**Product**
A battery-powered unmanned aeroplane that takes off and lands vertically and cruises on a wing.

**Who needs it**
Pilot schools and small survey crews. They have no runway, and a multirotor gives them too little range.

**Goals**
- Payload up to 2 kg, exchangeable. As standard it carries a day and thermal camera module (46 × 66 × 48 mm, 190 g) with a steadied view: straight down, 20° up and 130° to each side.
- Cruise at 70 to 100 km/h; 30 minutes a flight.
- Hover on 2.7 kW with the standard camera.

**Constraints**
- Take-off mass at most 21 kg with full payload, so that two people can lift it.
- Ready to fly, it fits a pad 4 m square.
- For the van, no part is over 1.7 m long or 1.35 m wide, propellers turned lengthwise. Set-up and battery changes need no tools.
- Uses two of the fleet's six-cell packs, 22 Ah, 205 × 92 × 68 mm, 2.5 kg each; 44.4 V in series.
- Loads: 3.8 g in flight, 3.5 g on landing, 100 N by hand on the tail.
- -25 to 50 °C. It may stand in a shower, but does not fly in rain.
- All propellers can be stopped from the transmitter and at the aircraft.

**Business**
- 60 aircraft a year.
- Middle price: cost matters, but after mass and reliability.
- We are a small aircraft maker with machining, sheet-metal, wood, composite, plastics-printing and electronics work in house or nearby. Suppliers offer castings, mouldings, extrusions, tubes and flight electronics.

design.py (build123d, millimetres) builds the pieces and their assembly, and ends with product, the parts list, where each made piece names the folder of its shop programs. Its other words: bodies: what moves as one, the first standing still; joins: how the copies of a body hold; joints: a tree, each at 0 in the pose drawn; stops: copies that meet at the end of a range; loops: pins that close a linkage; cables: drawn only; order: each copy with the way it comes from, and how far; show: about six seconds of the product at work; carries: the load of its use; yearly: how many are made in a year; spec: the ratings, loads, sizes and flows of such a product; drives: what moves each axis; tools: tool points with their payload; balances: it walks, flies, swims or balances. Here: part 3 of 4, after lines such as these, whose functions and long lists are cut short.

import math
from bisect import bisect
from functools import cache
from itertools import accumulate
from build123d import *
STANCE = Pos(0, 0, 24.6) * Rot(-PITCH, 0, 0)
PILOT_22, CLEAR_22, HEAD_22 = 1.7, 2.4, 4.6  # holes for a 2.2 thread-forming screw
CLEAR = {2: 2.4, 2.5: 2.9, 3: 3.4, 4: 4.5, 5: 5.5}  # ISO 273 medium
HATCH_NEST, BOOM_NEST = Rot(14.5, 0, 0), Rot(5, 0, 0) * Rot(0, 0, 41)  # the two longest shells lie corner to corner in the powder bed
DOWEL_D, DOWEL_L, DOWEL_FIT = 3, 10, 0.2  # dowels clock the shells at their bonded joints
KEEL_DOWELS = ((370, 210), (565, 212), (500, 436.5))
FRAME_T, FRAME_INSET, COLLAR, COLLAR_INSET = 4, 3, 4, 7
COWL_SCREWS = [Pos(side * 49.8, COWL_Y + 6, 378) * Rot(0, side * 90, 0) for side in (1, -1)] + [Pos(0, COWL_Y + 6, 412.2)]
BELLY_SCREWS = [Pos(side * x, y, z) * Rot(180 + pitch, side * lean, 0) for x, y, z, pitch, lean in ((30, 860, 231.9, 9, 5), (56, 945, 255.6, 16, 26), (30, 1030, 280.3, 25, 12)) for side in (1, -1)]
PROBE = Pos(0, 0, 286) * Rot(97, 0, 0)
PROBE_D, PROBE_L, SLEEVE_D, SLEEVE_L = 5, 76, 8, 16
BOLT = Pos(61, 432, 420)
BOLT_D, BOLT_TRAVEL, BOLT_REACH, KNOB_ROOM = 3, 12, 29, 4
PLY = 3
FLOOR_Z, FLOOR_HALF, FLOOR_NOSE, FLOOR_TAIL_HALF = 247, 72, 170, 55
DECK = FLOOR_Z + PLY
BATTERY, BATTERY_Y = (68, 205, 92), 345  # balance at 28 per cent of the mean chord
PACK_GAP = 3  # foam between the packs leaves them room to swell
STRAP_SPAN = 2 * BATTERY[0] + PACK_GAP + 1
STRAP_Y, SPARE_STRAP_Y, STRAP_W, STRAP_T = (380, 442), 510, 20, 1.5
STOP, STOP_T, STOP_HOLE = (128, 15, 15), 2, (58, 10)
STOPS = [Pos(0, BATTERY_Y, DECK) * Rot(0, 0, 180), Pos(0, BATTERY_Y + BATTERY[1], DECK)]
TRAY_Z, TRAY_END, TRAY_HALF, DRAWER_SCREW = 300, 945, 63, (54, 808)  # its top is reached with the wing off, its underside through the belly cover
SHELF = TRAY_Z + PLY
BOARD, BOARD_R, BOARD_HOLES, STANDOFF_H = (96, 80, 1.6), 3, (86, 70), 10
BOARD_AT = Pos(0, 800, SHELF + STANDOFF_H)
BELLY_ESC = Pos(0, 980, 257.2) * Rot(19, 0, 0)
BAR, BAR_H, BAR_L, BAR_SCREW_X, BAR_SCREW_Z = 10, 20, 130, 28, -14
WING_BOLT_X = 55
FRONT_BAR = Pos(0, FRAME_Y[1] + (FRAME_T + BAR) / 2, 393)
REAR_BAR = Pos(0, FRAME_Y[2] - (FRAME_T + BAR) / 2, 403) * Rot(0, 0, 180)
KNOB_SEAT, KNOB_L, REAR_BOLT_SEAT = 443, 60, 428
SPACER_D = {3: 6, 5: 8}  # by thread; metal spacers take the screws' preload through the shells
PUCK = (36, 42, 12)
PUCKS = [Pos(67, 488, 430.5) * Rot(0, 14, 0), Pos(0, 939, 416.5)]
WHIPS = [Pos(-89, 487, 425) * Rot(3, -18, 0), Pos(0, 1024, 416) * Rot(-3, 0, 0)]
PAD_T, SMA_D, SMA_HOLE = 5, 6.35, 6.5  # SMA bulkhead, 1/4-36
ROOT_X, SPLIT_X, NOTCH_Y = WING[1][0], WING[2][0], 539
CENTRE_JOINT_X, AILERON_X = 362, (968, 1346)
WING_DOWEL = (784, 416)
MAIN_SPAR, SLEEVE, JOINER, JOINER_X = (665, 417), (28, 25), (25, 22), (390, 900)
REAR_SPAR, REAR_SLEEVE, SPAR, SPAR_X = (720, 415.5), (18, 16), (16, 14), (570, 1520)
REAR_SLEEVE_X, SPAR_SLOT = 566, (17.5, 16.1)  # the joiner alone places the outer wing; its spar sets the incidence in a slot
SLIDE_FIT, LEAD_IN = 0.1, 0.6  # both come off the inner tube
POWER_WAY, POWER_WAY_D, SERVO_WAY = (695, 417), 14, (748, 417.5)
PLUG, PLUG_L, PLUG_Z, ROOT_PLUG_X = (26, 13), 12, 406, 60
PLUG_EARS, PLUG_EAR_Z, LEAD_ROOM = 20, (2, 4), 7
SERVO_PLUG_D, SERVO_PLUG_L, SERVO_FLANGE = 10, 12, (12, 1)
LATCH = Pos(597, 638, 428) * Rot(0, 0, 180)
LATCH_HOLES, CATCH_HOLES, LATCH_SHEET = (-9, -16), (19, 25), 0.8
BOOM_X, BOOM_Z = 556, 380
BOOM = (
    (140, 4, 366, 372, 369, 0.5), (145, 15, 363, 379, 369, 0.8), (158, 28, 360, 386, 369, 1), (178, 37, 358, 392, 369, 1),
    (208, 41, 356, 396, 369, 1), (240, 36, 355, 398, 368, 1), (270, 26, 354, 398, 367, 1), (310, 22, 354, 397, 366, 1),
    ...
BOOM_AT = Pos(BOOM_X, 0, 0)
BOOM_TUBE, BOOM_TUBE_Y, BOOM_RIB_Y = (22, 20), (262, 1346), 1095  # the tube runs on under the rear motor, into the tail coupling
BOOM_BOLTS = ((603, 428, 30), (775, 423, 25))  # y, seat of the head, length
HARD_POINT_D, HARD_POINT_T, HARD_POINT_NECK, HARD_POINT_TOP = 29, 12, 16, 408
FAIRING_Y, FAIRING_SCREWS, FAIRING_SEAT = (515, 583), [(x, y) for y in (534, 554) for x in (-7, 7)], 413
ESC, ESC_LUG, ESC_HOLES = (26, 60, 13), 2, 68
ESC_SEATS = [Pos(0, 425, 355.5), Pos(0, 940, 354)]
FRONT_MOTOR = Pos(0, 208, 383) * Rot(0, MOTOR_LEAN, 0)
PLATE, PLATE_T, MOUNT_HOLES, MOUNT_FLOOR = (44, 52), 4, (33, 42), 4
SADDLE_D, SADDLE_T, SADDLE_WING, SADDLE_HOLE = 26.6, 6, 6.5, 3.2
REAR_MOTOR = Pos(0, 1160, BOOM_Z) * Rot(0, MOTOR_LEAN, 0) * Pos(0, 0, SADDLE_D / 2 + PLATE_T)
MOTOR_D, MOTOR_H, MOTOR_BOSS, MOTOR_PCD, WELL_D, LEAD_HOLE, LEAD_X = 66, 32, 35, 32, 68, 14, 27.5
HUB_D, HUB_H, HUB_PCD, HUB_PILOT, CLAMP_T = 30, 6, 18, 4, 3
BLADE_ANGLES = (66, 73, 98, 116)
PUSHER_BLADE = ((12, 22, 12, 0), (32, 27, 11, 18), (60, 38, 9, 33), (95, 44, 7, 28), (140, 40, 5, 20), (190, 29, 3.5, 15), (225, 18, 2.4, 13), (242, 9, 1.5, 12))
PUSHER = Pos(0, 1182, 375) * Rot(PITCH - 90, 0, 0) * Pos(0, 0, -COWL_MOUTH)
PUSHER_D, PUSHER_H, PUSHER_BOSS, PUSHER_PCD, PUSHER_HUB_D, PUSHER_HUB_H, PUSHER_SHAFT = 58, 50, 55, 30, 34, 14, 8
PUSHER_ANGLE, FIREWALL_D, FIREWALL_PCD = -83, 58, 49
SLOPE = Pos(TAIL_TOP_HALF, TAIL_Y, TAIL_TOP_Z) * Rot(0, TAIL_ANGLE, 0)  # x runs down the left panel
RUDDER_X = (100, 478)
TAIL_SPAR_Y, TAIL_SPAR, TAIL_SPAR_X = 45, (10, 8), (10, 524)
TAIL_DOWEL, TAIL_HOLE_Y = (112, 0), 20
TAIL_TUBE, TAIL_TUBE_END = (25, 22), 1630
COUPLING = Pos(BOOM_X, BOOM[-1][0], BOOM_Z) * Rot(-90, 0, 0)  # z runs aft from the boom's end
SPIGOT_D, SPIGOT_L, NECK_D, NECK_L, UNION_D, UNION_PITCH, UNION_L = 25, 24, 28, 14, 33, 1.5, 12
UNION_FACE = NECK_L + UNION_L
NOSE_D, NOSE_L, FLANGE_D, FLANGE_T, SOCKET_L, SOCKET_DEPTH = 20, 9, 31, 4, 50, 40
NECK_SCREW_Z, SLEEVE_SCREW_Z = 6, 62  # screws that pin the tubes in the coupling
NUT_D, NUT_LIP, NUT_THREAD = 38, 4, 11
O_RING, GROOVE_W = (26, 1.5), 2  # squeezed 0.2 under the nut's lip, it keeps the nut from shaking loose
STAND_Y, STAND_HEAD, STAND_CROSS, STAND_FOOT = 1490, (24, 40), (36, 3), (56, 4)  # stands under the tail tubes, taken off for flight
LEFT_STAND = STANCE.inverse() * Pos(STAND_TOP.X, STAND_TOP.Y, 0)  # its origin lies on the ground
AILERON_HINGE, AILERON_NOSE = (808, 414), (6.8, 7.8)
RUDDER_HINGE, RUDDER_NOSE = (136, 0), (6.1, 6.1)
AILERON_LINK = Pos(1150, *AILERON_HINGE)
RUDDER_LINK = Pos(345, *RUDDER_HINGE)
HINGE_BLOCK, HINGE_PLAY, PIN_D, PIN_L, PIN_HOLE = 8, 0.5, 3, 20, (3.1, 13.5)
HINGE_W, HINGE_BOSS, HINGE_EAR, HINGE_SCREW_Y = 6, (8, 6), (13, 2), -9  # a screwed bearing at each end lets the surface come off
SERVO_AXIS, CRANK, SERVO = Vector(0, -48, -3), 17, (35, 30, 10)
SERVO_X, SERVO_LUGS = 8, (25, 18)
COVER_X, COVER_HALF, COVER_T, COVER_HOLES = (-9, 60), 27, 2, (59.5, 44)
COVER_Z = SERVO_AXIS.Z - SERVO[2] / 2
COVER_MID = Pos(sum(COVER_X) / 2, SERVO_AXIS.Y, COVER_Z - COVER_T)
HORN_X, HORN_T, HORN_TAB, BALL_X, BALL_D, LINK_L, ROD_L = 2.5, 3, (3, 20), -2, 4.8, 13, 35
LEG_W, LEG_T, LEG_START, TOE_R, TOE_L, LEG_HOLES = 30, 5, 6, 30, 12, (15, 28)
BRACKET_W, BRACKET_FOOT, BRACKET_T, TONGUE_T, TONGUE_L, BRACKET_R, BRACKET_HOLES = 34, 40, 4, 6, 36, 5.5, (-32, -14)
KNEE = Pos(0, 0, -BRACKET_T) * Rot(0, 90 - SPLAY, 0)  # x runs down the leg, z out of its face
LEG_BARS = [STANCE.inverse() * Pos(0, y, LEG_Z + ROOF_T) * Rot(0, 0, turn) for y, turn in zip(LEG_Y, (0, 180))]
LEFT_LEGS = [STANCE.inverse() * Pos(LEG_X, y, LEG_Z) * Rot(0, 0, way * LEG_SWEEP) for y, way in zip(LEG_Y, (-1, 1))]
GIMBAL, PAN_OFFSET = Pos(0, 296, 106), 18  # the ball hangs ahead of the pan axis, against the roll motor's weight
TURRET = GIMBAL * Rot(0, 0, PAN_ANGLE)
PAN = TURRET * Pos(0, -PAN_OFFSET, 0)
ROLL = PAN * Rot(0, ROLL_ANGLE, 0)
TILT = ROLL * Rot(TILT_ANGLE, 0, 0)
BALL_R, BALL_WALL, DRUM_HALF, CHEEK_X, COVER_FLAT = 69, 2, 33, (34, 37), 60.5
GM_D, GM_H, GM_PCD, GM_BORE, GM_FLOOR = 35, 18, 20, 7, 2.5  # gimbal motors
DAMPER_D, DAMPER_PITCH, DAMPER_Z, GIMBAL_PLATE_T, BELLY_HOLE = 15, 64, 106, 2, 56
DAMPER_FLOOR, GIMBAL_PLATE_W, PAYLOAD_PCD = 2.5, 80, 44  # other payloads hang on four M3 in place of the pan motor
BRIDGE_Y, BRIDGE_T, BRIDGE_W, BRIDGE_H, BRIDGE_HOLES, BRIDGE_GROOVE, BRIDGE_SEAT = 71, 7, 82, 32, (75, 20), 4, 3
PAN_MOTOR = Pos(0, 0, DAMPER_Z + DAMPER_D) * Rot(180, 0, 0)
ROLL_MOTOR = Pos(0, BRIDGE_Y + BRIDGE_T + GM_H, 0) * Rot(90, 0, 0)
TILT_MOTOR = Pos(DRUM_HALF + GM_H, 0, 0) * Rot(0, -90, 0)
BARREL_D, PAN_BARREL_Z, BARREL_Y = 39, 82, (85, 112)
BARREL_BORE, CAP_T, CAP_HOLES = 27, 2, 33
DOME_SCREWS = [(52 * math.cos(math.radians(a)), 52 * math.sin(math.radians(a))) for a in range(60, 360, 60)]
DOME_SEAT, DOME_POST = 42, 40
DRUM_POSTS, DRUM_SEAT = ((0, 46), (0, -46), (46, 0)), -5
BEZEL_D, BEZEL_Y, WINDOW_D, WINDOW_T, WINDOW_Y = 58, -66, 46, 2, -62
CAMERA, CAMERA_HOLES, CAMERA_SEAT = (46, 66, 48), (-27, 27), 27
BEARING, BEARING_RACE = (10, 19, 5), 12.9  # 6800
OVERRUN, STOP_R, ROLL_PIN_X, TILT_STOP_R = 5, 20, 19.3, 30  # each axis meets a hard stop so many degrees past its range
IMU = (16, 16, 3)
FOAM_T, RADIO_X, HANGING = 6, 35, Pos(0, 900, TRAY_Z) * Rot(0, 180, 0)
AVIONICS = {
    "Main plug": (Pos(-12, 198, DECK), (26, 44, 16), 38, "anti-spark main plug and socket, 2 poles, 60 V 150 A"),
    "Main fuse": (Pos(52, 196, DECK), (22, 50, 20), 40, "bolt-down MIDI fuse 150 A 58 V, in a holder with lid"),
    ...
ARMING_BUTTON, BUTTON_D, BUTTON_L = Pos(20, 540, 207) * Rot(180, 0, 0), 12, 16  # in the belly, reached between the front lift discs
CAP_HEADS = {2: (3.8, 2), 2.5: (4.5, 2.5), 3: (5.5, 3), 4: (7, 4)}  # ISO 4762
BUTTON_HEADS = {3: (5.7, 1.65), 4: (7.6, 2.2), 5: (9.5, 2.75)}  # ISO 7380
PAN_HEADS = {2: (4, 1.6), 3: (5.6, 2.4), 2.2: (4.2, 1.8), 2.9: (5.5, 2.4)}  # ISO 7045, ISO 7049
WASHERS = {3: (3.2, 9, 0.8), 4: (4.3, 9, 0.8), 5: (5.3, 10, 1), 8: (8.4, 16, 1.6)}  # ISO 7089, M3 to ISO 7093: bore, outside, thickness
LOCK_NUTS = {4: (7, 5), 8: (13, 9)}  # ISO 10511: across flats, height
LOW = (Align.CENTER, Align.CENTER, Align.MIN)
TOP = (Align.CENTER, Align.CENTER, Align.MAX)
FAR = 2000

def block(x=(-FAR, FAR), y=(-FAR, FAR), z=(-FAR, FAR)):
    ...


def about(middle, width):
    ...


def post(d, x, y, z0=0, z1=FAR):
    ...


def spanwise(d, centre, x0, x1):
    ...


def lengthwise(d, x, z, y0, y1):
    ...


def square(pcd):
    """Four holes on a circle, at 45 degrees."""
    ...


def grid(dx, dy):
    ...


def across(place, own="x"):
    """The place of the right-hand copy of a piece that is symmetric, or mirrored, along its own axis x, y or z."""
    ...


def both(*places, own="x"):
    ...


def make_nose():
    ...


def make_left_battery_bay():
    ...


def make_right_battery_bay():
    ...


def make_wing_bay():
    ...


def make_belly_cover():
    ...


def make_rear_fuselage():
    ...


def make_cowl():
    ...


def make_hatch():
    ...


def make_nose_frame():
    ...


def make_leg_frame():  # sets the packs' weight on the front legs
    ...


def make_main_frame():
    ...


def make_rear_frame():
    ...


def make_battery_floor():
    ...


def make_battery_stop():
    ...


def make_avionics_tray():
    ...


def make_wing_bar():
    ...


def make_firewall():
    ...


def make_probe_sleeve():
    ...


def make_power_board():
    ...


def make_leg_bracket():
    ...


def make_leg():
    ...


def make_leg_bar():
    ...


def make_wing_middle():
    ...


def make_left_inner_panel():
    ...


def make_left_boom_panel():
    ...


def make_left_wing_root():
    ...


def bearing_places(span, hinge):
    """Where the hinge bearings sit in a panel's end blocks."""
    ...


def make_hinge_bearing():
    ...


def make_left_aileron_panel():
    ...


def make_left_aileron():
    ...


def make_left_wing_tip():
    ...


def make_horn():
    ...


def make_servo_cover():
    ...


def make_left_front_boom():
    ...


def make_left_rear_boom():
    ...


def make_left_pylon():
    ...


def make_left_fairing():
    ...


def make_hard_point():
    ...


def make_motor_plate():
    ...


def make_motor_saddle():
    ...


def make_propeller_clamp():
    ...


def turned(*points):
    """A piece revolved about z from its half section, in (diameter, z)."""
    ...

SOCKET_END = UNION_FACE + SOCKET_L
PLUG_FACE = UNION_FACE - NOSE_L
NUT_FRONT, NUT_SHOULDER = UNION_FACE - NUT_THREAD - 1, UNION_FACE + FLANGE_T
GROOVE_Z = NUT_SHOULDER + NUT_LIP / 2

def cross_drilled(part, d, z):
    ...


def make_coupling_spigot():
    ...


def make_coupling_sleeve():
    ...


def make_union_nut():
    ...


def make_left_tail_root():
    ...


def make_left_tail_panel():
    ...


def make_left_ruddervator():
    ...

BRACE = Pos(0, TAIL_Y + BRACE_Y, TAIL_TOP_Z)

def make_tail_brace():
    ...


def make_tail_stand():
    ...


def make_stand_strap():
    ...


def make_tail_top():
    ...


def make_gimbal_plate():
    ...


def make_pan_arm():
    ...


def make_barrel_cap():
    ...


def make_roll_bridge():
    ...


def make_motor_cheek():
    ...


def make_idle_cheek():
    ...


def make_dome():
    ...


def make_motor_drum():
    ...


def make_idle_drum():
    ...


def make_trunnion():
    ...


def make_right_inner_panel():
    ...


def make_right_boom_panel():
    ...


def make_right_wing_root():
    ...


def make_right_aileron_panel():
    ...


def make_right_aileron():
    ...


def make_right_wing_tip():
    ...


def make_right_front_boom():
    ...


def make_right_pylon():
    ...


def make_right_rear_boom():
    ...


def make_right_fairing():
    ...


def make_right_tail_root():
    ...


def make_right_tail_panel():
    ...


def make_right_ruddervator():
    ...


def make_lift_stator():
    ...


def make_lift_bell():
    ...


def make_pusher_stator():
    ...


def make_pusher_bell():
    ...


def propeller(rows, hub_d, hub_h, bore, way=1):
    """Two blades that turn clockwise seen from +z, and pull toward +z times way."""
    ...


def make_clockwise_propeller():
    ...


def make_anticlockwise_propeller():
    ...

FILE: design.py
def make_pusher_propeller():
    return propeller(PUSHER_BLADE, PUSHER_HUB_D, PUSHER_HUB_H, PUSHER_SHAFT, -1)


def make_speed_controller():
    with BuildPart() as esc:
        Box(*ESC, align=LOW)
        Box(8, ESC_HOLES + 8, ESC_LUG, align=LOW)
        with GridLocations(0, ESC_HOLES, 1, 2):
            Hole(CLEAR_22 / 2)
        with GridLocations(4, 0, 6, 1):  # fins
            Box(2, ESC[1] - 6, 3, mode=Mode.SUBTRACT)
    return esc.part


def make_servo_case():
    length, width, thick = SERVO
    with BuildPart() as case:
        with Locations((SERVO_X + length / 2, 0, 0)):
            Box(length, width, thick)
        with Locations((SERVO_LUGS[0], 0, -thick / 2)):
            Box(8, 2 * SERVO_LUGS[1] + 7, COVER_T, align=LOW)
            with GridLocations(0, 2 * SERVO_LUGS[1], 1, 2):
                Hole(CLEAR[2] / 2)
        add([spanwise(5.1, (0, 0), 0, SERVO_X + 6), spanwise(7, (0, 0), SERVO_X + 4, SERVO_X + 6)], mode=Mode.SUBTRACT)
    return case.part


def make_servo_arm():
    with BuildPart() as arm:
        with BuildSketch(Plane.YZ.offset(HORN_X - HORN_T / 2)):
            Circle(4)
            with Locations((0, -CRANK / 2)):
                SlotCenterToCenter(CRANK, 5, rotation=90)
            with Locations((0, -CRANK)):
                Circle(2 / 2, mode=Mode.SUBTRACT)  # M2
        extrude(amount=3)
        add([spanwise(5, (0, 0), HORN_X, SERVO_X + 5), spanwise(6.8, (0, 0), SERVO_X + 4.1, SERVO_X + 5.9)])
    return arm.part


def make_link_ball():
    with BuildPart() as ball:
        Sphere(BALL_D / 2)
        Cylinder(1.6, HORN_X - HORN_T / 2 - BALL_X, align=TOP)
        split(bisect_by=Plane.XY.offset(2), keep=Keep.BOTTOM)
        Hole(2.1 / 2)
    return ball.part


def make_link_socket():
    with BuildPart() as socket:
        Cylinder(4, 2.8)
        add(spanwise(4.2, (0, 0), 3, LINK_L))
        Sphere(BALL_D / 2 + 0.04, mode=Mode.SUBTRACT)
        add(spanwise(2, (0, 0), 5, FAR), mode=Mode.SUBTRACT)  # M2
    return socket.part


def make_gimbal_stator():
    with BuildPart() as stator:
        add(turned((GM_BORE, 0), (GM_D, 0), (GM_D, 6), (GM_D - 6, 6), (GM_D - 6, 12), (10.1, 12), (10.1, 4), (12, 4), (12, 2), (GM_BORE, 2)))
        with Locations(*square(GM_PCD)):
            Cylinder(2.5 / 2, 5, align=LOW, mode=Mode.SUBTRACT)
    return stator.part


def make_gimbal_rotor():
    with BuildPart() as rotor:
        add(turned((GM_BORE, 2.2), (11.6, 2.2), (11.6, 3.9), (10, 3.9), (10, 12.3), (GM_D - 5, 12.3), (GM_D - 5, 6.4), (GM_D, 6.4), (GM_D, GM_H), (GM_BORE, GM_H)))
        with Locations(*[p * Pos(0, 0, GM_H) for p in square(GM_PCD)]):
            Hole(2.5 / 2, 5)
    return rotor.part


# ---------------------------------------------------------------- bought: structure and fittings


def make_tube(size, span, fit=0.0):
    with BuildPart() as tube:
        with BuildSketch(Plane.XY.offset(span[0])):
            Circle((size[0] - fit) / 2)
            Circle(size[1] / 2, mode=Mode.SUBTRACT)
        extrude(amount=span[1] - span[0])
        if fit:
            chamfer(tube.edges().group_by(Axis.Z)[0].sort_by(SortBy.RADIUS)[-1], LEAD_IN)
    return tube.part


def make_wing_latch():
    t = LATCH_SHEET
    with BuildPart() as latch:
        add([block((-20, -2), (-5, 5), (0, t)), block((-6, -2), (-5.4, 5.4), (0, 4.5))])  # foot and pivot
        add(block((-27, -1), (-6, 6), (1.5, 6)) - block(y=(t - 6, 6 - t), z=(0, 6 - t)))  # lever
        with BuildLine() as bail:
            FilletPolyline((-12.5, -5.6, 2.5), (-12.5, -7.4, 2.5), (11.6, -7.4, 2.5), (11.6, 7.4, 2.5), (-12.5, 7.4, 2.5), (-12.5, 5.6, 2.5), radius=1.2)
        with BuildSketch(Plane(bail.wire() @ 0, z_dir=bail.wire() % 0)):
            Circle(0.8)
        sweep(path=bail.wire())
        add([post(d, x, 0, z) for x in LATCH_HOLES for d, z in ((CLEAR_22, -1), (HEAD_22, t))], mode=Mode.SUBTRACT)
    return latch.part


def make_latch_catch():
    t = LATCH_SHEET
    with BuildPart() as catch:
        with BuildSketch(Plane.XZ):
            Polygon((10, 0), (29, 0), (29, t), (10 + t, t), (10 + t, 3.4), (12.6, 3.4), (12.6, 3.4 + t), (10, 3.4 + t), align=None)
        extrude(amount=5, both=True)
        with Locations(*[(x, 0, 0) for x in CATCH_HOLES]):
            Hole(CLEAR_22 / 2)
    return catch.part


def make_bolt_case():
    with BuildPart() as case:
        add(block((-5, 5), (-28, 12), (-4, 4)))
        add([lengthwise(BOLT_D + 0.1, 0, 0, -26, FAR), block(about(0, BOLT_D + 0.2), (-BOLT_TRAVEL - BOLT_D / 2, BOLT_D / 2), (0, FAR))], mode=Mode.SUBTRACT)
    return case.part


def make_hatch_bolt():
    with BuildPart() as bolt:
        add(lengthwise(BOLT_D, 0, 0, -12, BOLT_REACH))
        chamfer(bolt.edges().sort_by(Axis.Y)[-1], 0.8)
        add(post(BOLT_D, 0, 0, 0, 19))
    return bolt.part


def make_wing_knob():
    with BuildPart() as knob:
        with BuildSketch(Plane.XZ):
            with Locations((0, 5)):
                RectangleRounded(26, 8, 3)
        extrude(amount=2, both=True)
        Cone(7, 5, 8, align=LOW)
        Cylinder(5 / 2, KNOB_L, align=TOP)
    return knob.part


def make_thumb_screw():
    return turned((0, -10), (4, -10), (4, 0), (7, 0), (7, 12), (10, 12), (10, 16), (9, 16.5), (0, 16.5))


def make_damper():
    return turned((4, 0), (DAMPER_D, 0), (DAMPER_D, DAMPER_D), (4, DAMPER_D), (4, DAMPER_D + 10), (0, DAMPER_D + 10), (0, 4), (4, 4))


def make_o_ring():
    bore, cord = O_RING
    with BuildPart() as ring:
        Torus((bore + cord) / 2, cord / 2)
    return ring.part


def make_outer_ring():
    bore, d, width = BEARING
    return turned((d, 0), (d, width), (BEARING_RACE + 0.1, width), (BEARING_RACE + 0.1, 3), (14.6, 3), (14.6, 2), (BEARING_RACE + 0.1, 2), (BEARING_RACE + 0.1, 0))


def make_inner_ring():
    bore, d, width = BEARING
    return turned((bore, 0), (BEARING_RACE, 0), (BEARING_RACE, 2.03), (14.5, 2.03), (14.5, 2.97), (BEARING_RACE, 2.97), (BEARING_RACE, width), (bore, width))


def make_battery():
    with BuildPart() as pack:
        Box(*BATTERY, align=LOW)
        fillet(pack.edges().filter_by(Axis.Y), 3)
    return pack.part


def make_pack_spacer():
    with BuildPart() as spacer:
        Box(PACK_GAP, *BATTERY[1:], align=LOW)
    return spacer.part


def make_strap():
    width, height = STRAP_SPAN, BATTERY[2] + PLY
    with BuildPart() as strap:
        with BuildSketch(Plane.XZ):
            with Locations((0, height / 2)):
                RectangleRounded(width + 2 * STRAP_T, height + 2 * STRAP_T, STRAP_T)
                Rectangle(width, height, mode=Mode.SUBTRACT)
        extrude(amount=STRAP_W / 2, both=True)
    return strap.part


# ---------------------------------------------------------------- bought: electrics


def make_module(size):
    with BuildPart() as module:
        Box(*size, align=LOW)
        fillet(module.edges().filter_by(Axis.Z), 2)
    return module.part


def make_arming_button():
    return turned((0, -BUTTON_L), (BUTTON_D, -BUTTON_L), (BUTTON_D, 0), (BUTTON_D + 2, 0), (BUTTON_D + 2, 1), (8, 1), (8, 2), (0, 2))


def make_cable_bush():
    return turned((5.5, 0), (GM_BORE + 0.9, 0), (GM_BORE + 0.9, GIMBAL_PLATE_T), (11, GIMBAL_PLATE_T), (11, GIMBAL_PLATE_T + 1), (5.5, GIMBAL_PLATE_T + 1))


def make_cable_liner():
    return turned((6, -BRIDGE_T), (GM_BORE - 0.1, -BRIDGE_T), (GM_BORE - 0.1, -BRIDGE_GROOVE), (6, -BRIDGE_GROOVE))


CONTACTS = ((-7, 0, 4), (7, 0, 4), (0, 2.5, 2.5))


def plug_shell():
    with BuildPart() as shell:
        with BuildSketch():
            RectangleRounded(*PLUG, 2)
        extrude(amount=PLUG_L)
        with BuildSketch(Plane.XY.offset(PLUG_EAR_Z[0])):
            SlotCenterToCenter(PLUG_EARS, 5.5, rotation=90)
            with GridLocations(0, PLUG_EARS, 1, 2):
                Circle(CLEAR_22 / 2, mode=Mode.SUBTRACT)
        extrude(amount=PLUG_EAR_Z[1] - PLUG_EAR_Z[0])
    return shell.part


def make_power_plug():
    with BuildPart() as plug:
        add(plug_shell())
        for x, y, d in CONTACTS:
            add(turned((0, 0), (d, 0), (d, -4.5), (d - 2, -6), (0, -6)).moved(Pos(x, y)))
    return plug.part


def make_power_socket():
    with BuildPart() as socket:
        add(plug_shell().mirror(Plane.XY))
        with BuildSketch():
            for x, y, d in CONTACTS:
                with Locations((x, y)):
                    Circle((d + 0.05) / 2)
        extrude(amount=-7, mode=Mode.SUBTRACT)
        chamfer([w.edge() for w in socket.faces().sort_by(Axis.Z)[-1].inner_wires()], 0.8)
    return socket.part


def make_servo_plug(way=1):
    """Spring contacts meet concentric rings on its face, so it needs no clocking."""
    flange, t = SERVO_FLANGE
    return turned(*[(d, way * z) for d, z in ((0, 0), (flange, 0), (flange, t), (SERVO_PLUG_D, t), (SERVO_PLUG_D, SERVO_PLUG_L), (0, SERVO_PLUG_L))])


def make_spacer(d, length):
    return turned((d + 0.3, 0), (SPACER_D[d], 0), (SPACER_D[d], length), (d + 0.3, length))


def make_pitot_probe():
    return turned((1.5, -SLEEVE_L - 10), (PROBE_D, -SLEEVE_L - 10), (PROBE_D, PROBE_L - 4), (PROBE_D - 0.8, PROBE_L - 1.5), (2.4, PROBE_L), (1.5, PROBE_L))


def make_satellite_antenna():
    with BuildPart() as puck:
        with BuildSketch():
            RectangleRounded(*PUCK[:2], 4)
        extrude(amount=PUCK[2])
        chamfer(puck.faces().sort_by(Axis.Z)[-1].edges(), 3)
    return puck.part


def make_antenna_socket():
    with BuildPart() as socket:
        with BuildSketch(Plane.XY.offset(-PAD_T)):
            RegularPolygon(4, 6, major_radius=False)
        extrude(amount=-2)
        add([post(SMA_D, 0, 0, -PAD_T, 8), post(4, 0, 0, -PAD_T - 8, -PAD_T)])
    return socket.part


def make_data_whip():
    return turned((SMA_D, 2), (11, 2), (11, 34), (9.5, 36), (9, 90), (4.5, 198), (3, 200), (0, 200), (0, 8.5), (SMA_D, 8.5))


def make_video_whip():
    return turned((SMA_D, 2), (11, 2), (11, 30), (7, 100), (3.5, 104), (3.5, 209), (2.5, 210), (0, 210), (0, 8.5), (SMA_D, 8.5))


def make_thermal_camera():
    with BuildPart() as camera:
        Box(*CAMERA)
        fillet(camera.edges().filter_by(Axis.Y), 4)
        add(lengthwise(36, 0, 0, WINDOW_Y + 6, 0))
        add([spanwise(3, (y, 0), CAMERA[0] / 2 - 6, FAR) for y in CAMERA_HOLES], mode=Mode.SUBTRACT)  # M3
    return camera.part


def make_window():
    with BuildPart() as window:
        Cylinder(WINDOW_D / 2, WINDOW_T)
    return window.part


# ---------------------------------------------------------------- bought: fasteners


def make_cap_screw(d, length):
    head, height = CAP_HEADS[d]
    with BuildPart() as screw:
        add(turned((0, -length), (d - 0.5, -length), (d, 0.25 - length), (d, 0), (head, 0), (head, height), (0, height)))
        with BuildSketch(Plane.XY.offset(height)):
            RegularPolygon(0.39 * d, 6, major_radius=False)
        extrude(amount=-0.55 * d, mode=Mode.SUBTRACT)
    return screw.part


def make_button_screw(d, length):
    head, height = BUTTON_HEADS[d]
    with BuildPart() as screw:
        add(turned((0, -length), (d - 0.5, -length), (d, 0.25 - length), (d, 0), (head, 0), (head, 0.2 * height), (0.8 * head, 0.7 * height), (0.5 * head, height), (0, height)))
        with BuildSketch(Plane.XY.offset(height)):
            RegularPolygon(0.3 * d, 6, major_radius=False)
        extrude(amount=-0.6 * height, mode=Mode.SUBTRACT)
    return screw.part


def make_pan_screw(d, length):
    """A machine screw or, at 2.2 and 2.9, one that forms its own thread."""
    (head, height), point = PAN_HEADS[d], 0.8 * d if d % 1 else 0.25
    with BuildPart() as screw:
        add(turned((0, -length), (d - point, -length), (d, point - length), (d, 0), (head, 0), (head, 0.5 * height), (0.6 * head, height), (0, height)))
        with Locations((0, 0, height)), PolarLocations(0, 2, angular_range=180):
            Box(0.5 * head, 0.12 * head, height, mode=Mode.SUBTRACT)
    return screw.part


def make_washer(d):
    bore, outside, thick = WASHERS[d]
    return turned((bore, 0), (outside, 0), (outside, thick), (bore, thick))


def make_nut(d, flats, height, collar=0.0):
    with BuildPart() as nut:
        with BuildSketch():
            RegularPolygon(flats / 2, 6, major_radius=False)
        extrude(amount=height * (1 - collar))
        Cylinder(0.47 * flats, height, align=LOW)
        Hole(d / 2)
    return nut.part


def make_push_rod():
    return turned((0, 0), (2, 0), (2, 0.25 - ROD_L), (1.5, -ROD_L), (0, -ROD_L))


def make_pin(d, length):
    return turned((0, 0), (d - 0.5, 0), (d, 0.25), (d, length - 0.25), (d - 0.5, length), (0, length))


# ---------------------------------------------------------------- places, on the airframe datum

HERE, FLIP, ALONG_X, ALONG_Y = Location(), Rot(180, 0, 0), Rot(0, 90, 0), Rot(-90, 0, 0)


def up(z):
    return Pos(0, 0, z)


def each(places, spots):
    return [place * spot for place in places for spot in spots]


def handed(lefts, spots, own="x"):
    """For each left-hand place its spots, then those of the right-hand side."""
    return [across(left * spot, own) if right else left * spot for left in lefts for right in (False, True) for spot in spots]


def copies(piece, *places):
    return [STANCE * place * piece for place in places]


BARS = [FRONT_BAR, REAR_BAR]
BAR_WASHERS = each(BARS, both(Pos(BAR_SCREW_X, -BAR / 2 - FRAME_T, BAR_SCREW_Z) * Rot(90, 0, 0)))
PACKS = Pos(0, BATTERY_Y + BATTERY[1] / 2, DECK)
STANDOFFS = each([BOARD_AT * up(-STANDOFF_H)], grid(*BOARD_HOLES))
LIFTS = both(BOOM_AT * FRONT_MOTOR, BOOM_AT * REAR_MOTOR)  # front left, front right, rear left, rear right
PLATE_SCREWS = each(each(LIFTS, [up(-PLATE_T) * FLIP]), square(MOTOR_PCD))
SADDLES = each(LIFTS[2:], [Pos(0, y, -PLATE_T - SADDLE_D / 2) * Rot(90, 0, 0) for y in about(0, MOUNT_HOLES[1])])
MOUNT_SPACERS = each(each(LIFTS[:2], [up(-PLATE_T) * FLIP]), grid(*MOUNT_HOLES)) + each([PUSHER * up(-PLATE_T) * FLIP], PolarLocations(FIREWALL_PCD / 2, 4).locations)
BOOM_BOLT_SEATS = [both(Pos(BOOM_X, y, seat)) for y, seat, _ in BOOM_BOLTS]  # front, rear
KNOB_SEATS, WING_BOLT_SEATS = (both(Pos(WING_BOLT_X, bar.position.Y, z)) for bar, z in zip(BARS, (KNOB_SEAT, REAR_BOLT_SEAT)))
BOLT_SPACERS = {"Knob spacer": (KNOB_SEATS, KNOB_SEAT - FRONT_BAR.position.Z), "Wing spacer": (WING_BOLT_SEATS, REAR_BOLT_SEAT - REAR_BAR.position.Z),
                **{f"{name} boom spacer": (seats, bolt[1] - HARD_POINT_TOP) for name, seats, bolt in zip(("Front", "Rear"), BOOM_BOLT_SEATS, BOOM_BOLTS)}}
STOP_SCREWS = each(STOPS, both(Pos(*STOP_HOLE)))
ROTORS = [motor * Rot(0, 0, angle) for motor, angle in zip(LIFTS, BLADE_ANGLES)]
HUBS = each(ROTORS, [up(MOTOR_BOSS)])
PUSHER_HUB = PUSHER * Rot(0, 0, PUSHER_ANGLE) * up(PUSHER_BOSS)
ESCS = [*both(*each([BOOM_AT], ESC_SEATS)), BELLY_ESC]
ESC_LUGS = [Pos(0, y) for y in about(0, ESC_HOLES)]
POWER_PLUGS = both(*[Pos(x, POWER_WAY[0], PLUG_Z) for x in (ROOT_PLUG_X, BOOM_X)])
SERVO_PLUGS = both(Pos(SPLIT_X, *SERVO_WAY) * ALONG_X, COUPLING * up(PLUG_FACE))
LINKS = [AILERON_LINK, SLOPE * RUDDER_LINK]
SERVO_SEAT = Pos(SERVO_AXIS)
ROD_SLOPE = math.degrees(math.atan2(-SERVO_AXIS.Z, -SERVO_AXIS.Y))
ROD_ENDS = [Pos(BALL_X, y, z - CRANK) * Rot(ROD_SLOPE + turn, 0, 0) * Plane((0, 0, 0), x_dir=(0, 1, 0), z_dir=(-1, 0, 0)).location
            for y, z, turn in ((SERVO_AXIS.Y, SERVO_AXIS.Z, 0), (0, 0, 180))]  # at the servo, at the horn
HINGES = ((HERE, AILERON_X, AILERON_HINGE), (SLOPE, RUDDER_X, RUDDER_HINGE))
PIN_INSET = HINGE_BLOCK - HINGE_W
HINGE_PINS = [place for frame_, (x0, x1), hinge in HINGES
              for place in handed([frame_], [Pos(x0 + PIN_INSET, *hinge) * ALONG_X, Pos(x1 - PIN_INSET, *hinge) * Rot(0, -90, 0)])]
HINGE_BEARINGS = [place for frame_, span, hinge in HINGES for place in handed([frame_], bearing_places(span, hinge))]
DOWELS = [*(Pos(0, *p) for p in KEEL_DOWELS), *handed([HERE], [Pos(x, *WING_DOWEL) for x in AILERON_X]), *handed([SLOPE], [Pos(x, *TAIL_DOWEL) for x in RUDDER_X])]
DAMPERS = each([GIMBAL * up(DAMPER_Z)], grid(DAMPER_PITCH, DAMPER_PITCH))
GIMBAL_PLATE = GIMBAL * up(DAMPER_Z + DAMPER_D)
STATORS = [GIMBAL * PAN_MOTOR, PAN * ROLL_MOTOR, ROLL * TILT_MOTOR]
GIMBAL_ROTORS = [TURRET * PAN_MOTOR, ROLL * ROLL_MOTOR, TILT * TILT_MOTOR]
BRIDGE = ROLL * Pos(0, BRIDGE_Y, 0) * Rot(90, 0, 0)
CAPS = [TURRET * up(PAN_BARREL_Z) * FLIP, PAN * Pos(0, BARREL_Y[1], 0) * ALONG_Y]
DOMES = [ROLL, ROLL * Rot(0, 180, 0)]
IDLE_BEARING = Pos(-CHEEK_X[0], 0, 0) * Rot(0, -90, 0)
TAIL_TUBE_Z = (SOCKET_END - SOCKET_DEPTH, TAIL_TUBE_END - BOOM[-1][0])
WING_SPAN, REAR_SLEEVE_SPAN = about(0, 2 * SPLIT_X), about(0, 2 * REAR_SLEEVE_X)


def bolt_spacers(name):
    seats, length = BOLT_SPACERS[name]
    return copies(make_spacer(5, length), *each(seats, [FLIP]))


if __name__ == "__main__":
    tapping_short, tapping_long = make_pan_screw(2.2, 6.5), make_pan_screw(2.2, 9.5)
    assembly = Compound(children=[
        *copies(make_nose(), HERE),  # Nose
        *copies(make_left_battery_bay(), HERE),  # Left battery bay
        *copies(make_right_battery_bay(), HERE),  # Right battery bay
        *copies(make_wing_bay(), HERE),  # Wing bay
        *copies(make_rear_fuselage(), HERE),  # Rear fuselage
        *copies(make_belly_cover(), HERE),  # Belly cover
        *copies(tapping_short, *BELLY_SCREWS),  # Belly screw
        *copies(make_pin(DOWEL_D, DOWEL_L), *each(DOWELS, [ALONG_X * up(-DOWEL_L / 2)])),  # Dowel
        *copies(make_cowl(), HERE),  # Cowl
        *copies(tapping_long, *COWL_SCREWS),  # Cowl screw
        *copies(make_hatch(), HATCH_NEST.inverse()),  # Hatch
        *copies(make_bolt_case(), *both(BOLT)),  # Bolt case
        *copies(make_hatch_bolt(), *both(BOLT)),  # Hatch bolt
        *copies(make_nose_frame(), HERE),  # Nose frame
        *copies(make_leg_frame(), HERE),  # Leg frame
        *copies(make_main_frame(), HERE),  # Main frame
        *copies(make_rear_frame(), HERE),  # Rear frame
        *copies(make_battery_floor(), HERE),  # Battery floor
        *copies(make_battery_stop(), *STOPS),  # Battery stop
        *copies(make_button_screw(4, 12), *each(STOP_SCREWS, [up(STOP_T)])),  # Stop screw
        *copies(make_washer(4), *each(STOP_SCREWS, [up(-PLY) * FLIP])),  # Stop washer
        *copies(make_nut(4, *LOCK_NUTS[4], 0.26), *each(STOP_SCREWS, [up(-PLY - WASHERS[4][2]) * FLIP])),  # Stop nut
        *copies(make_avionics_tray(), HERE),  # Avionics tray
        *copies(make_pan_screw(2.9, 9.5), *both(Pos(*DRAWER_SCREW, SHELF))),  # Drawer screw
        *copies(make_wing_bar(), *BARS),  # Wing bar
        *copies(make_washer(4), *BAR_WASHERS),  # Bar washer
        *copies(make_cap_screw(4, 14), *each(BAR_WASHERS, [up(WASHERS[4][2])])),  # Bar screw
        *copies(make_probe_sleeve(), PROBE),  # Probe sleeve
        *copies(make_pitot_probe(), PROBE),  # Pitot probe
        *copies(make_satellite_antenna(), *PUCKS),  # Satellite antenna
        *copies(make_antenna_socket(), *WHIPS),  # Antenna socket
        *copies(make_nut(SMA_D, 8, 2), *WHIPS),  # Antenna nut
        *copies(make_data_whip(), WHIPS[0]),  # Data whip
        *copies(make_video_whip(), WHIPS[1]),  # Video whip

        *copies(make_battery(), *both(PACKS * Pos((BATTERY[0] + PACK_GAP) / 2, 0, 0))),  # Battery
        *copies(make_pack_spacer(), PACKS),  # Pack spacer
        *copies(make_strap(), *[Pos(0, y, FLOOR_Z) for y in STRAP_Y]),  # Battery strap
        *copies(make_power_board(), BOARD_AT),  # Power board
        *copies(make_nut(3, 5.5, STANDOFF_H), *STANDOFFS),  # Standoff
        *copies(make_pan_screw(3, 6), *each(STANDOFFS, [up(-PLY) * FLIP]), *each(STANDOFFS, [up(STANDOFF_H + BOARD[2])])),  # Board screw
        *copies(make_module(AVIONICS["Main plug"][1]), AVIONICS["Main plug"][0]),  # Main plug
        *copies(make_module(AVIONICS["Main fuse"][1]), AVIONICS["Main fuse"][0]),  # Main fuse
        *copies(make_module(AVIONICS["Current sensor"][1]), AVIONICS["Current sensor"][0]),  # Current sensor
        *copies(make_module(AVIONICS["Airspeed sensor"][1]), AVIONICS["Airspeed sensor"][0]),  # Airspeed sensor
        *copies(make_module(AVIONICS["Flight controller"][1]), AVIONICS["Flight controller"][0]),  # Flight controller
        *copies(make_module((*AVIONICS["Flight controller"][1][:2], FOAM_T)), AVIONICS["Flight controller"][0] * up(-FOAM_T)),  # Foam pad
        *copies(make_module(AVIONICS["Regulator"][1]), AVIONICS["Regulator"][0]),  # Regulator
        *copies(make_module(AVIONICS["Data radio"][1]), AVIONICS["Data radio"][0]),  # Data radio
        *copies(make_module(AVIONICS["Video radio"][1]), AVIONICS["Video radio"][0]),  # Video radio
        *copies(make_module(AVIONICS["Receiver"][1]), AVIONICS["Receiver"][0]),  # Receiver
        *copies(make_module(AVIONICS["Gimbal controller"][1]), AVIONICS["Gimbal controller"][0]),  # Gimbal controller
        *copies(make_arming_button(), ARMING_BUTTON),  # Arming button
        *copies(make_speed_controller(), *ESCS),  # Speed controller
        *copies(tapping_short, *each(each(ESCS, ESC_LUGS), [FLIP])),  # Controller screw
        *copies(make_power_plug(), *POWER_PLUGS),  # Power plug
        *copies(make_power_socket(), *POWER_PLUGS),  # Power socket
        *copies(tapping_short, *each(POWER_PLUGS, [Pos(0, y, PLUG_EAR_Z[0]) * FLIP for y in about(0, PLUG_EARS)])),  # Plug screw
        *copies(tapping_short, *each(POWER_PLUGS, [Pos(0, y, -PLUG_EAR_Z[0]) for y in about(0, PLUG_EARS)])),  # Socket screw
        *copies(make_servo_plug(), *SERVO_PLUGS),  # Servo plug
        *copies(make_servo_plug(-1), *SERVO_PLUGS),  # Servo socket

        *copies(make_leg_bracket(), *both(*LEFT_LEGS, own="y")),  # Leg bracket
        *copies(make_leg(), *handed(LEFT_LEGS, [KNEE], "y")),  # Leg
        *copies(make_leg_bar(), *LEG_BARS),  # Leg bar
        *copies(make_cap_screw(4, 16), *handed(LEFT_LEGS, [Pos(x, 0, -BRACKET_T) * FLIP for x in BRACKET_HOLES])),  # Bracket screw
        *copies(make_button_screw(4, 10), *handed(LEFT_LEGS, [KNEE * Pos(LEG_HOLES[0], 0, TONGUE_T)])),  # Leg screw
        *copies(make_thumb_screw(), *handed(LEFT_LEGS, [KNEE * Pos(LEG_HOLES[1], 0, TONGUE_T)])),  # Thumb screw

        *copies(make_firewall(), PUSHER),  # Firewall
        *copies(make_pusher_stator(), PUSHER),  # Pusher stator
        *copies(make_cap_screw(4, 10), *each([PUSHER * up(-PLATE_T) * FLIP], square(PUSHER_PCD))),  # Pusher screw
        *copies(make_spacer(3, MOUNT_FLOOR), *MOUNT_SPACERS),  # Mount spacer
        *copies(make_washer(3), *each(MOUNT_SPACERS, [up(MOUNT_FLOOR)])),  # Mount washer
        *copies(make_cap_screw(3, 8), *each(MOUNT_SPACERS, [up(MOUNT_FLOOR + WASHERS[3][2])])),  # Mount screw
        *copies(make_pusher_bell(), PUSHER),  # Pusher bell
        *copies(make_pusher_propeller(), PUSHER_HUB),  # Pusher propeller
        *copies(make_washer(8), PUSHER_HUB * up(PUSHER_HUB_H)),  # Propeller washer
        *copies(make_nut(8, *LOCK_NUTS[8], 0.26), PUSHER_HUB * up(PUSHER_HUB_H + WASHERS[8][2])),  # Propeller nut

        *copies(make_wing_middle(), HERE),  # Wing middle
        *copies(make_left_inner_panel(), HERE),  # Left inner panel
        *copies(make_right_inner_panel(), HERE),  # Right inner panel
        *copies(make_left_boom_panel(), HERE),  # Left boom panel
        *copies(make_right_boom_panel(), HERE),  # Right boom panel
        *copies(make_tube(SLEEVE, WING_SPAN), Pos(0, *MAIN_SPAR) * ALONG_X),  # Main sleeve

        *copies(make_tube(REAR_SLEEVE, REAR_SLEEVE_SPAN), Pos(0, *REAR_SPAR) * ALONG_X),  # Rear sleeve
        *copies(make_wing_knob(), *KNOB_SEATS),  # Wing knob
        *bolt_spacers("Knob spacer"),  # Knob spacer
        *copies(make_button_screw(5, 35), *each(WING_BOLT_SEATS, [up(WASHERS[5][2])])),  # Wing bolt
        *bolt_spacers("Wing spacer"),  # Wing spacer
        *copies(make_washer(5), *WING_BOLT_SEATS, *BOOM_BOLT_SEATS[0], *BOOM_BOLT_SEATS[1]),  # Bolt washer
        *copies(make_left_wing_root(), HERE),  # Left wing root
        *copies(make_right_wing_root(), HERE),  # Right wing root
        *copies(make_left_aileron_panel(), HERE),  # Left aileron panel
        *copies(make_right_aileron_panel(), HERE),  # Right aileron panel
        *copies(make_left_aileron(), HERE),  # Left aileron
        *copies(make_right_aileron(), HERE),  # Right aileron
        *copies(make_left_wing_tip(), HERE),  # Left wing tip
        *copies(make_right_wing_tip(), HERE),  # Right wing tip
        *copies(make_tube(JOINER, JOINER_X, SLIDE_FIT), *both(Pos(0, *MAIN_SPAR) * ALONG_X)),  # Wing joiner
        *copies(make_tube(SPAR, SPAR_X, SLIDE_FIT), *both(Pos(0, *REAR_SPAR) * ALONG_X)),  # Wing spar
        *copies(make_wing_latch(), *both(LATCH, own="y")),  # Wing latch
        *copies(make_latch_catch(), *both(LATCH, own="y")),  # Latch catch
        *copies(tapping_short, *handed([LATCH], [Pos(x, 0, LATCH_SHEET) for x in LATCH_HOLES])),  # Latch screw
        *copies(tapping_short, *handed([LATCH], [Pos(x, 0, LATCH_SHEET) for x in CATCH_HOLES])),  # Catch screw

        *copies(make_left_front_boom(), BOOM_AT),  # Left front boom
        *copies(make_right_front_boom(), across(BOOM_AT)),  # Right front boom
        *copies(make_left_pylon(), BOOM_AT),  # Left pylon
        *copies(make_right_pylon(), across(BOOM_AT)),  # Right pylon
        *copies(make_left_rear_boom(), BOOM_AT * BOOM_NEST.inverse()),  # Left rear boom
        *copies(make_right_rear_boom(), across(BOOM_AT * BOOM_NEST.inverse())),  # Right rear boom
        *copies(make_left_fairing(), BOOM_AT),  # Left fairing
        *copies(make_right_fairing(), across(BOOM_AT)),  # Right fairing
        *copies(tapping_long, *handed([BOOM_AT], [Pos(x, y, FAIRING_SEAT) for x, y in FAIRING_SCREWS])),  # Fairing screw
        *copies(cross_drilled(make_tube(BOOM_TUBE, BOOM_TUBE_Y), 3.2, BOOM[-1][0] + NECK_SCREW_Z), *both(BOOM_AT * up(BOOM_Z) * ALONG_Y)),  # Boom tube
        *copies(make_hard_point(), *handed([BOOM_AT], [Pos(0, y, BOOM_Z) * Rot(90, 0, 0) for y, _, _ in BOOM_BOLTS])),  # Hard point
        *copies(make_button_screw(5, BOOM_BOLTS[0][2]), *each(BOOM_BOLT_SEATS[0], [up(WASHERS[5][2])])),  # Front boom bolt
        *bolt_spacers("Front boom spacer"),  # Front boom spacer
        *copies(make_button_screw(5, BOOM_BOLTS[1][2]), *each(BOOM_BOLT_SEATS[1], [up(WASHERS[5][2])])),  # Rear boom bolt
        *bolt_spacers("Rear boom spacer"),  # Rear boom spacer
        *copies(make_motor_plate(), *LIFTS),  # Motor plate
        *copies(make_lift_stator(), *LIFTS),  # Lift stator
        *copies(make_motor_saddle(), *SADDLES),  # Motor saddle
        *copies(make_cap_screw(3, 10), *each(each(LIFTS[2:], [up(-PLATE_T - SADDLE_WING) * FLIP]), grid(*MOUNT_HOLES))),  # Saddle screw
        *copies(make_button_screw(4, 10), *PLATE_SCREWS),  # Motor screw
        *copies(make_lift_bell(), *ROTORS),  # Lift bell
        *copies(make_clockwise_propeller(), HUBS[0], HUBS[3]),  # Clockwise propeller
        *copies(make_anticlockwise_propeller(), HUBS[1], HUBS[2]),  # Anticlockwise propeller
        *copies(make_propeller_clamp(), *each(HUBS, [up(HUB_H)])),  # Propeller clamp
        *copies(make_button_screw(3, 14), *each(HUBS, [Pos(x, 0, HUB_H + CLAMP_T) for x in about(0, HUB_PCD)])),  # Clamp screw

        *copies(make_coupling_spigot(), *both(COUPLING)),  # Coupling spigot
        *copies(make_coupling_sleeve(), *both(COUPLING)),  # Coupling sleeve
        *copies(make_union_nut(), *both(COUPLING)),  # Union nut
        *copies(make_o_ring(), *both(COUPLING * up(GROOVE_Z))),  # Nut ring
        *copies(cross_drilled(make_tube(TAIL_TUBE, TAIL_TUBE_Z), 3.2, SLEEVE_SCREW_Z), *both(COUPLING)),  # Tail tube
        *copies(make_button_screw(3, 4), *each(both(COUPLING), both(*[Pos(NECK_D / 2, 0, z) * ALONG_X for z in (NECK_SCREW_Z, SLEEVE_SCREW_Z)]))),  # Coupling screw
        *copies(make_left_tail_root(), SLOPE),  # Left tail root
        *copies(make_right_tail_root(), across(SLOPE)),  # Right tail root
        *copies(make_left_tail_panel(), SLOPE),  # Left tail panel
        *copies(make_right_tail_panel(), across(SLOPE)),  # Right tail panel
        *copies(make_left_ruddervator(), SLOPE),  # Left ruddervator
        *copies(make_right_ruddervator(), across(SLOPE)),  # Right ruddervator
        *copies(make_tail_top(), HERE),  # Tail top
        *copies(make_tail_brace(), BRACE),  # Tail brace
        *copies(make_tube(TAIL_SPAR, TAIL_SPAR_X), *both(SLOPE * Pos(0, TAIL_SPAR_Y, 0) * ALONG_X)),  # Tail spar
        *copies(make_tail_stand(), *both(LEFT_STAND)),  # Tail stand
        *copies(make_stand_strap(), *both(Pos(BOOM_X, STAND_Y, BOOM_Z))),  # Stand strap

        *copies(make_pin(PIN_D, PIN_L), *HINGE_PINS),  # Hinge pin
        *copies(make_hinge_bearing(), *HINGE_BEARINGS),  # Hinge bearing
        *copies(tapping_short, *each(HINGE_BEARINGS, [Pos(0, HINGE_SCREW_Y, -HINGE_BOSS[1] / 2) * FLIP])),  # Hinge screw
        *copies(make_horn(), *handed(LINKS, [Plane.YZ.offset(HORN_X).location], "z")),  # Horn
        *copies(make_servo_cover(), *handed(LINKS, [COVER_MID], "y")),  # Servo cover
        *copies(tapping_short, *handed(LINKS, each([COVER_MID * FLIP], grid(*COVER_HOLES)))),  # Cover screw
        *copies(make_servo_case(), *handed(LINKS, [SERVO_SEAT], "y")),  # Servo case
        *copies(make_servo_arm(), *handed(LINKS, [SERVO_SEAT], "y")),  # Servo arm
        *copies(make_pan_screw(2, 4), *handed(LINKS, [Pos(SERVO_LUGS[0], y, COVER_Z + COVER_T) for y in about(SERVO_AXIS.Y, 2 * SERVO_LUGS[1])])),  # Servo screw
        *copies(make_link_ball(), *handed(LINKS, ROD_ENDS, "y")),  # Link ball
        *copies(make_link_socket(), *handed(LINKS, ROD_ENDS, "y")),  # Link socket
        *copies(make_cap_screw(2, 8), *handed(LINKS, each(ROD_ENDS, [up(2)]))),  # Link screw
        *copies(make_push_rod(), *handed(LINKS, [ROD_ENDS[0] * Pos((SERVO_AXIS.length + ROD_L) / 2, 0, 0) * ALONG_X])),  # Push rod
        *copies(make_nut(2, 4, 1.6), *handed(LINKS, each(ROD_ENDS, [Pos(LINK_L, 0, 0) * ALONG_X]))),  # Rod nut

        *copies(make_damper(), *DAMPERS),  # Damper
        *copies(make_button_screw(4, 6), *each(DAMPERS, [up(-DAMPER_FLOOR) * FLIP])),  # Damper screw
        *copies(make_nut(4, *LOCK_NUTS[4], 0.26), *each(DAMPERS, [up(DAMPER_D + GIMBAL_PLATE_T)])),  # Damper nut
        *copies(make_gimbal_plate(), GIMBAL_PLATE),  # Gimbal plate
        *copies(make_cable_bush(), GIMBAL_PLATE),  # Cable bush
        *copies(make_cap_screw(3, 12), GIMBAL_PLATE * Pos(0, -STOP_R, GIMBAL_PLATE_T)),  # Pan stop
        *copies(make_gimbal_stator(), *STATORS),  # Gimbal stator
        *copies(make_gimbal_rotor(), *GIMBAL_ROTORS),  # Gimbal rotor
        *copies(make_cap_screw(2.5, 6), *each([at * up(-t) * FLIP for at, t in zip(STATORS, (GIMBAL_PLATE_T, GM_FLOOR, GM_FLOOR))], square(GM_PCD))),  # Stator screw
        *copies(make_cap_screw(2.5, 6), *each([at * up(GM_H + GM_FLOOR) for at in GIMBAL_ROTORS[::2]], square(GM_PCD))),  # Rotor screw
        *copies(make_pan_arm(), PAN),  # Pan arm
        *copies(make_barrel_cap(), *CAPS),  # Barrel cap
        *copies(tapping_short, *each(CAPS, [Pos(x, 0, CAP_T) for x in about(0, CAP_HOLES)])),  # Cap screw
        *copies(make_roll_bridge(), BRIDGE),  # Roll bridge
        *copies(make_cable_liner(), BRIDGE),  # Cable liner
        *copies(make_pin(PIN_D, 16), ROLL * Pos(-ROLL_PIN_X, BRIDGE_Y + 1, 0) * ALONG_Y),  # Roll stop
        *copies(make_cap_screw(2.5, 8), *each([BRIDGE * up(-BRIDGE_SEAT)], square(GM_PCD))),  # Bridge screw
        *copies(make_pan_screw(2.9, 16), *each([BRIDGE * up(-BRIDGE_T) * FLIP], grid(*BRIDGE_HOLES))),  # Yoke screw
        *copies(make_motor_cheek(), ROLL),  # Motor cheek
        *copies(make_idle_cheek(), ROLL),  # Idle cheek
        *copies(make_dome(), *DOMES),  # Dome
        *copies(tapping_short, *each(DOMES, [Pos(DOME_SEAT, *p) * ALONG_X for p in DOME_SCREWS])),  # Dome screw
        *copies(make_outer_ring(), ROLL * IDLE_BEARING),  # Bearing outer ring
        *copies(make_inner_ring(), TILT * IDLE_BEARING),  # Bearing inner ring
        *copies(make_trunnion(), TILT * Pos(GM_FLOOR - DRUM_HALF, 0, 0) * Rot(0, -90, 0)),  # Trunnion
        *copies(make_motor_drum(), TILT),  # Motor drum
        *copies(make_idle_drum(), TILT),  # Idle drum
        *copies(make_pan_screw(2.9, 13), *[TILT * Pos(DRUM_SEAT, *p) * Rot(0, -90, 0) for p in DRUM_POSTS]),  # Drum screw
        *copies(make_thermal_camera(), TILT),  # Thermal camera
        *copies(make_module(IMU), TILT * up(CAMERA[2] / 2)),  # Camera gyro
        *copies(make_cap_screw(3, 8), *[TILT * Pos(CAMERA_SEAT, y, 0) * ALONG_X for y in CAMERA_HOLES]),  # Camera screw
        *copies(make_window(), TILT * Pos(0, WINDOW_Y, 0) * ALONG_Y),  # Window
    ])


# ---------------------------------------------------------------- the product


def point(place, *at):
    """Where a point of a place lies when the aircraft stands on its legs."""
    return [round(v, 3) for v in (STANCE * place * Pos(*at or (0, 0, 0))).position]


def way(place, *along):
    return [round(v, 5) for v in (STANCE * place * Pos(Vector(*along).normalized())).position - (STANCE * place).position]


def batch(name, count, k=0):
    """The k-th set of so many copies."""
    return [f"{name}-{k * count + i + 1}" for i in range(count)]


def made(name, material, finish, **more):
    return {name: {"folder": name.lower().replace(" ", "_"), "material": material, "finish": finish, **more}}


def bought(name, what, finish=None, grams=None, *threads, **more):
    return {name: {"bought": what, **({"finish": finish} if finish else {}), **({"grams": grams} if grams else {}), **({"threads": list(threads)} if threads else {}), **more}}


def thread(d, pitch, start, end, male=False):
    return {"male": male, "d": d, "pitch": pitch, "from": [round(v, 3) for v in start], "to": [round(v, 3) for v in end]}


def tapped(d, pitch, spots, z0, z1):
    return [thread(d, pitch, (p.position.X, p.position.Y, z0), (p.position.X, p.position.Y, z1)) for p in spots]


def carbon(name, size, span, fit=0.0, more=""):
    d, length = size[0] - fit, span[1] - span[0]
    grams = round(math.pi / 4 * (d**2 - size[1] ** 2) * length * 1.55e-3)
    return bought(name, f"roll-wrapped carbon tube {d:g} x {size[1]} x {length}{more}", "black plastic", grams, material="carbon fibre")


def spacer(name, d, length):
    grams = round(math.pi / 4 * (SPACER_D[d] ** 2 - (d + 0.3) ** 2) * length * 2.7e-3, 1)
    return bought(name, f"aluminium spacer for M{d}, {SPACER_D[d]} x {length:g}", "aluminium", grams, material=ALLOY)


SIDES = ("Left", "Right")
SHELLS = ["Nose", "Wing bay", "Rear fuselage", "Belly cover", "Cowl", "Hatch", "Wing middle", "Tail top",
          *(f"{side} {name}" for side in SIDES for name in ("battery bay", "inner panel", "boom panel", "wing root", "aileron panel", "aileron", "wing tip", "front boom",
                                                            "pylon", "rear boom", "fairing", "tail root", "tail panel", "ruddervator"))]
ALLOY, HARD_ALLOY = "aluminium 6061-T6", "aluminium 7075-T6"
LIFT_MOTOR, PUSHER_MOTOR = "brushless outrunner motor 6015, 180 rpm/V, 44 V 1400 W", "brushless outrunner motor 5020, 170 rpm/V, 44 V 2000 W"
WING_SERVO, BALL_LINK = "digital wing servo 30 x 10 x 35, 7.4 V, 1.5 N m, with arm", "ball link M2, 4.8 ball"
GIMBAL_MOTOR = "hollow-shaft gimbal motor 35 x 18 with encoder and bus driver, 12 V 0.2 N m"
SPRING_BOLT, DRAW_LATCH = "sprung hatch bolt 3 x 40", "adjustable over-centre draw latch 40 with catch"
# Screws in metal go in with threadlocker, or have a locking patch where they are undone in the field
SCREWS = {"TAPPING 2.2x6.5": ("Controller screw", "Latch screw", "Catch screw", "Cover screw", "Dome screw", "Cap screw", "Belly screw", "Plug screw", "Socket screw", "Hinge screw"),
          "TAPPING 2.2x9.5": ("Cowl screw", "Fairing screw"), "TAPPING 2.9x9.5": ("Drawer screw",), "TAPPING 2.9x13": ("Drum screw",), "TAPPING 2.9x16": ("Yoke screw",),
          "ISO7045 M2x4": ("Servo screw",), "ISO7045 M3x6": ("Board screw",), "ISO4032 M2": ("Rod nut",), "ORING 26x1.5": ("Nut ring",),
          "ISO4762 M2x8": ("Link screw",), "ISO4762 M2.5x6": ("Stator screw", "Rotor screw"), "ISO4762 M2.5x8": ("Bridge screw",), "ISO4762 M3x8": ("Camera screw", "Mount screw"),
          "ISO4762 M3x10": ("Saddle screw",), "ISO4762 M3x12": ("Pan stop",), "ISO4762 M4x10": ("Pusher screw",), "ISO4762 M4x14": ("Bar screw",), "ISO4762 M4x16": ("Bracket screw",),
          "ISO7380 M3x4": ("Coupling screw",), "ISO7380 M3x14": ("Clamp screw",), "ISO7380 M4x6": ("Damper screw",), "ISO7380 M4x10": ("Leg screw", "Motor screw"),
          "ISO7380 M4x12": ("Stop screw",), "ISO7380 M5x25": ("Rear boom bolt",), "ISO7380 M5x30": ("Front boom bolt",), "ISO7380 M5x35": ("Wing bolt",),
          "ISO7089 M4": ("Bar washer", "Stop washer"), "ISO7089 M5": ("Bolt washer",), "ISO7089 M8": ("Propeller washer",),
          "ISO10511 M4": ("Damper nut", "Stop nut"), "ISO7040 M8": ("Propeller nut",), "ISO2338 3x10": ("Dowel",), "ISO2338 3x16": ("Roll stop",), "ISO2338 3x20": ("Hinge pin",),
          "ROD M2x35": ("Push rod",), "BEARING 6800": ("Bearing outer ring", "Bearing inner ring")}
SMA_PITCH = 0.706

PIECES = [
    *(made(name, "PA12", "white paint") for name in (*SHELLS, "Hinge bearing")),
    *(made(name, "PA12", "black paint") for name in ("Pan arm", "Barrel cap", "Motor cheek", "Idle cheek", "Dome", "Motor drum", "Idle drum")),
    *(made(name, "plywood", "plywood") for name in ("Nose frame", "Leg frame", "Main frame", "Rear frame", "Battery floor", "Avionics tray")),
    *(made(name, ALLOY, "aluminium") for name in ("Wing bar", "Firewall", "Hard point", "Motor plate", "Motor saddle", "Battery stop", "Propeller clamp", "Horn", "Gimbal plate", "Trunnion")),
    *(made(name, HARD_ALLOY, "aluminium") for name in ("Leg bracket", "Leg bar", "Tail brace")),
    *(made(name, ALLOY, "white paint") for name in ("Servo cover", "Probe sleeve")),
    *(made(name, ALLOY, "black anodised") for name in ("Roll bridge", "Coupling sleeve")),
    made("Leg", HARD_ALLOY, "dark grey paint"),
    made("Tail stand", "PA12", "red paint"),
    made("Coupling spigot", ALLOY, "black anodised", threads=[thread(UNION_D, UNION_PITCH, (0, 0, UNION_FACE), (0, 0, NECK_L), True)]),
    made("Union nut", ALLOY, "black anodised", threads=[thread(UNION_D, UNION_PITCH, (0, 0, NUT_FRONT), (0, 0, NUT_FRONT + NUT_THREAD))]),
    made("Power board", "FR4", "green plastic"),
    *(bought(name, standard) for standard, names in SCREWS.items() for name in names),
    *(bought(name, what, "dark grey plastic", grams) for name, (_, _, grams, what) in AVIONICS.items()),
    carbon("Main sleeve", SLEEVE, WING_SPAN), carbon("Rear sleeve", REAR_SLEEVE, REAR_SLEEVE_SPAN), carbon("Wing joiner", JOINER, JOINER_X, SLIDE_FIT),
    carbon("Wing spar", SPAR, SPAR_X, SLIDE_FIT), carbon("Tail spar", TAIL_SPAR, TAIL_SPAR_X),
    carbon("Boom tube", BOOM_TUBE, BOOM_TUBE_Y, more=", cross-drilled"), carbon("Tail tube", TAIL_TUBE, TAIL_TUBE_Z, more=", cross-drilled"),
    bought("Mount washer", "large washer ISO7093 M3, 9 x 0.8", "zinc steel", 0.35, material="mild steel S235"),
    spacer("Mount spacer", 3, MOUNT_FLOOR), *(spacer(name, 5, length) for name, (_, length) in BOLT_SPACERS.items()),
    bought("Lift stator", LIFT_MOTOR, "black paint", 205, *tapped(4, 0.7, square(MOTOR_PCD), 0, 8)),
    bought("Lift bell", LIFT_MOTOR, "black paint", 115, *tapped(3, 0.5, [Pos(x, 0) for x in about(0, HUB_PCD)], MOTOR_BOSS, MOTOR_BOSS - 6)),
    bought("Pusher stator", PUSHER_MOTOR, "black paint", 265, *tapped(4, 0.7, square(PUSHER_PCD), 0, 8)),
    bought("Pusher bell", PUSHER_MOTOR, "black paint", 155, thread(PUSHER_SHAFT, 1.25, (0, 0, PUSHER_BOSS + PUSHER_HUB_H + 13), (0, 0, PUSHER_BOSS + 10), True)),
    bought("Clockwise propeller", "carbon propeller 23 x 7.4 inch, clockwise", "#4a4a4c plastic", 46, material="carbon fibre"),
    bought("Anticlockwise propeller", "carbon propeller 23 x 7.4 inch, anticlockwise", "#4a4a4c plastic", 46, material="carbon fibre"),
    bought("Pusher propeller", "glass-filled nylon pusher propeller 19 x 12 inch", "#c9c7c2 plastic", 95, material="PA6-GF30"),
    bought("Speed controller", "brushless speed controller 12S 80 A, finned aluminium case", "aluminium", 75),
    bought("Servo case", WING_SERVO, "black plastic", 26),
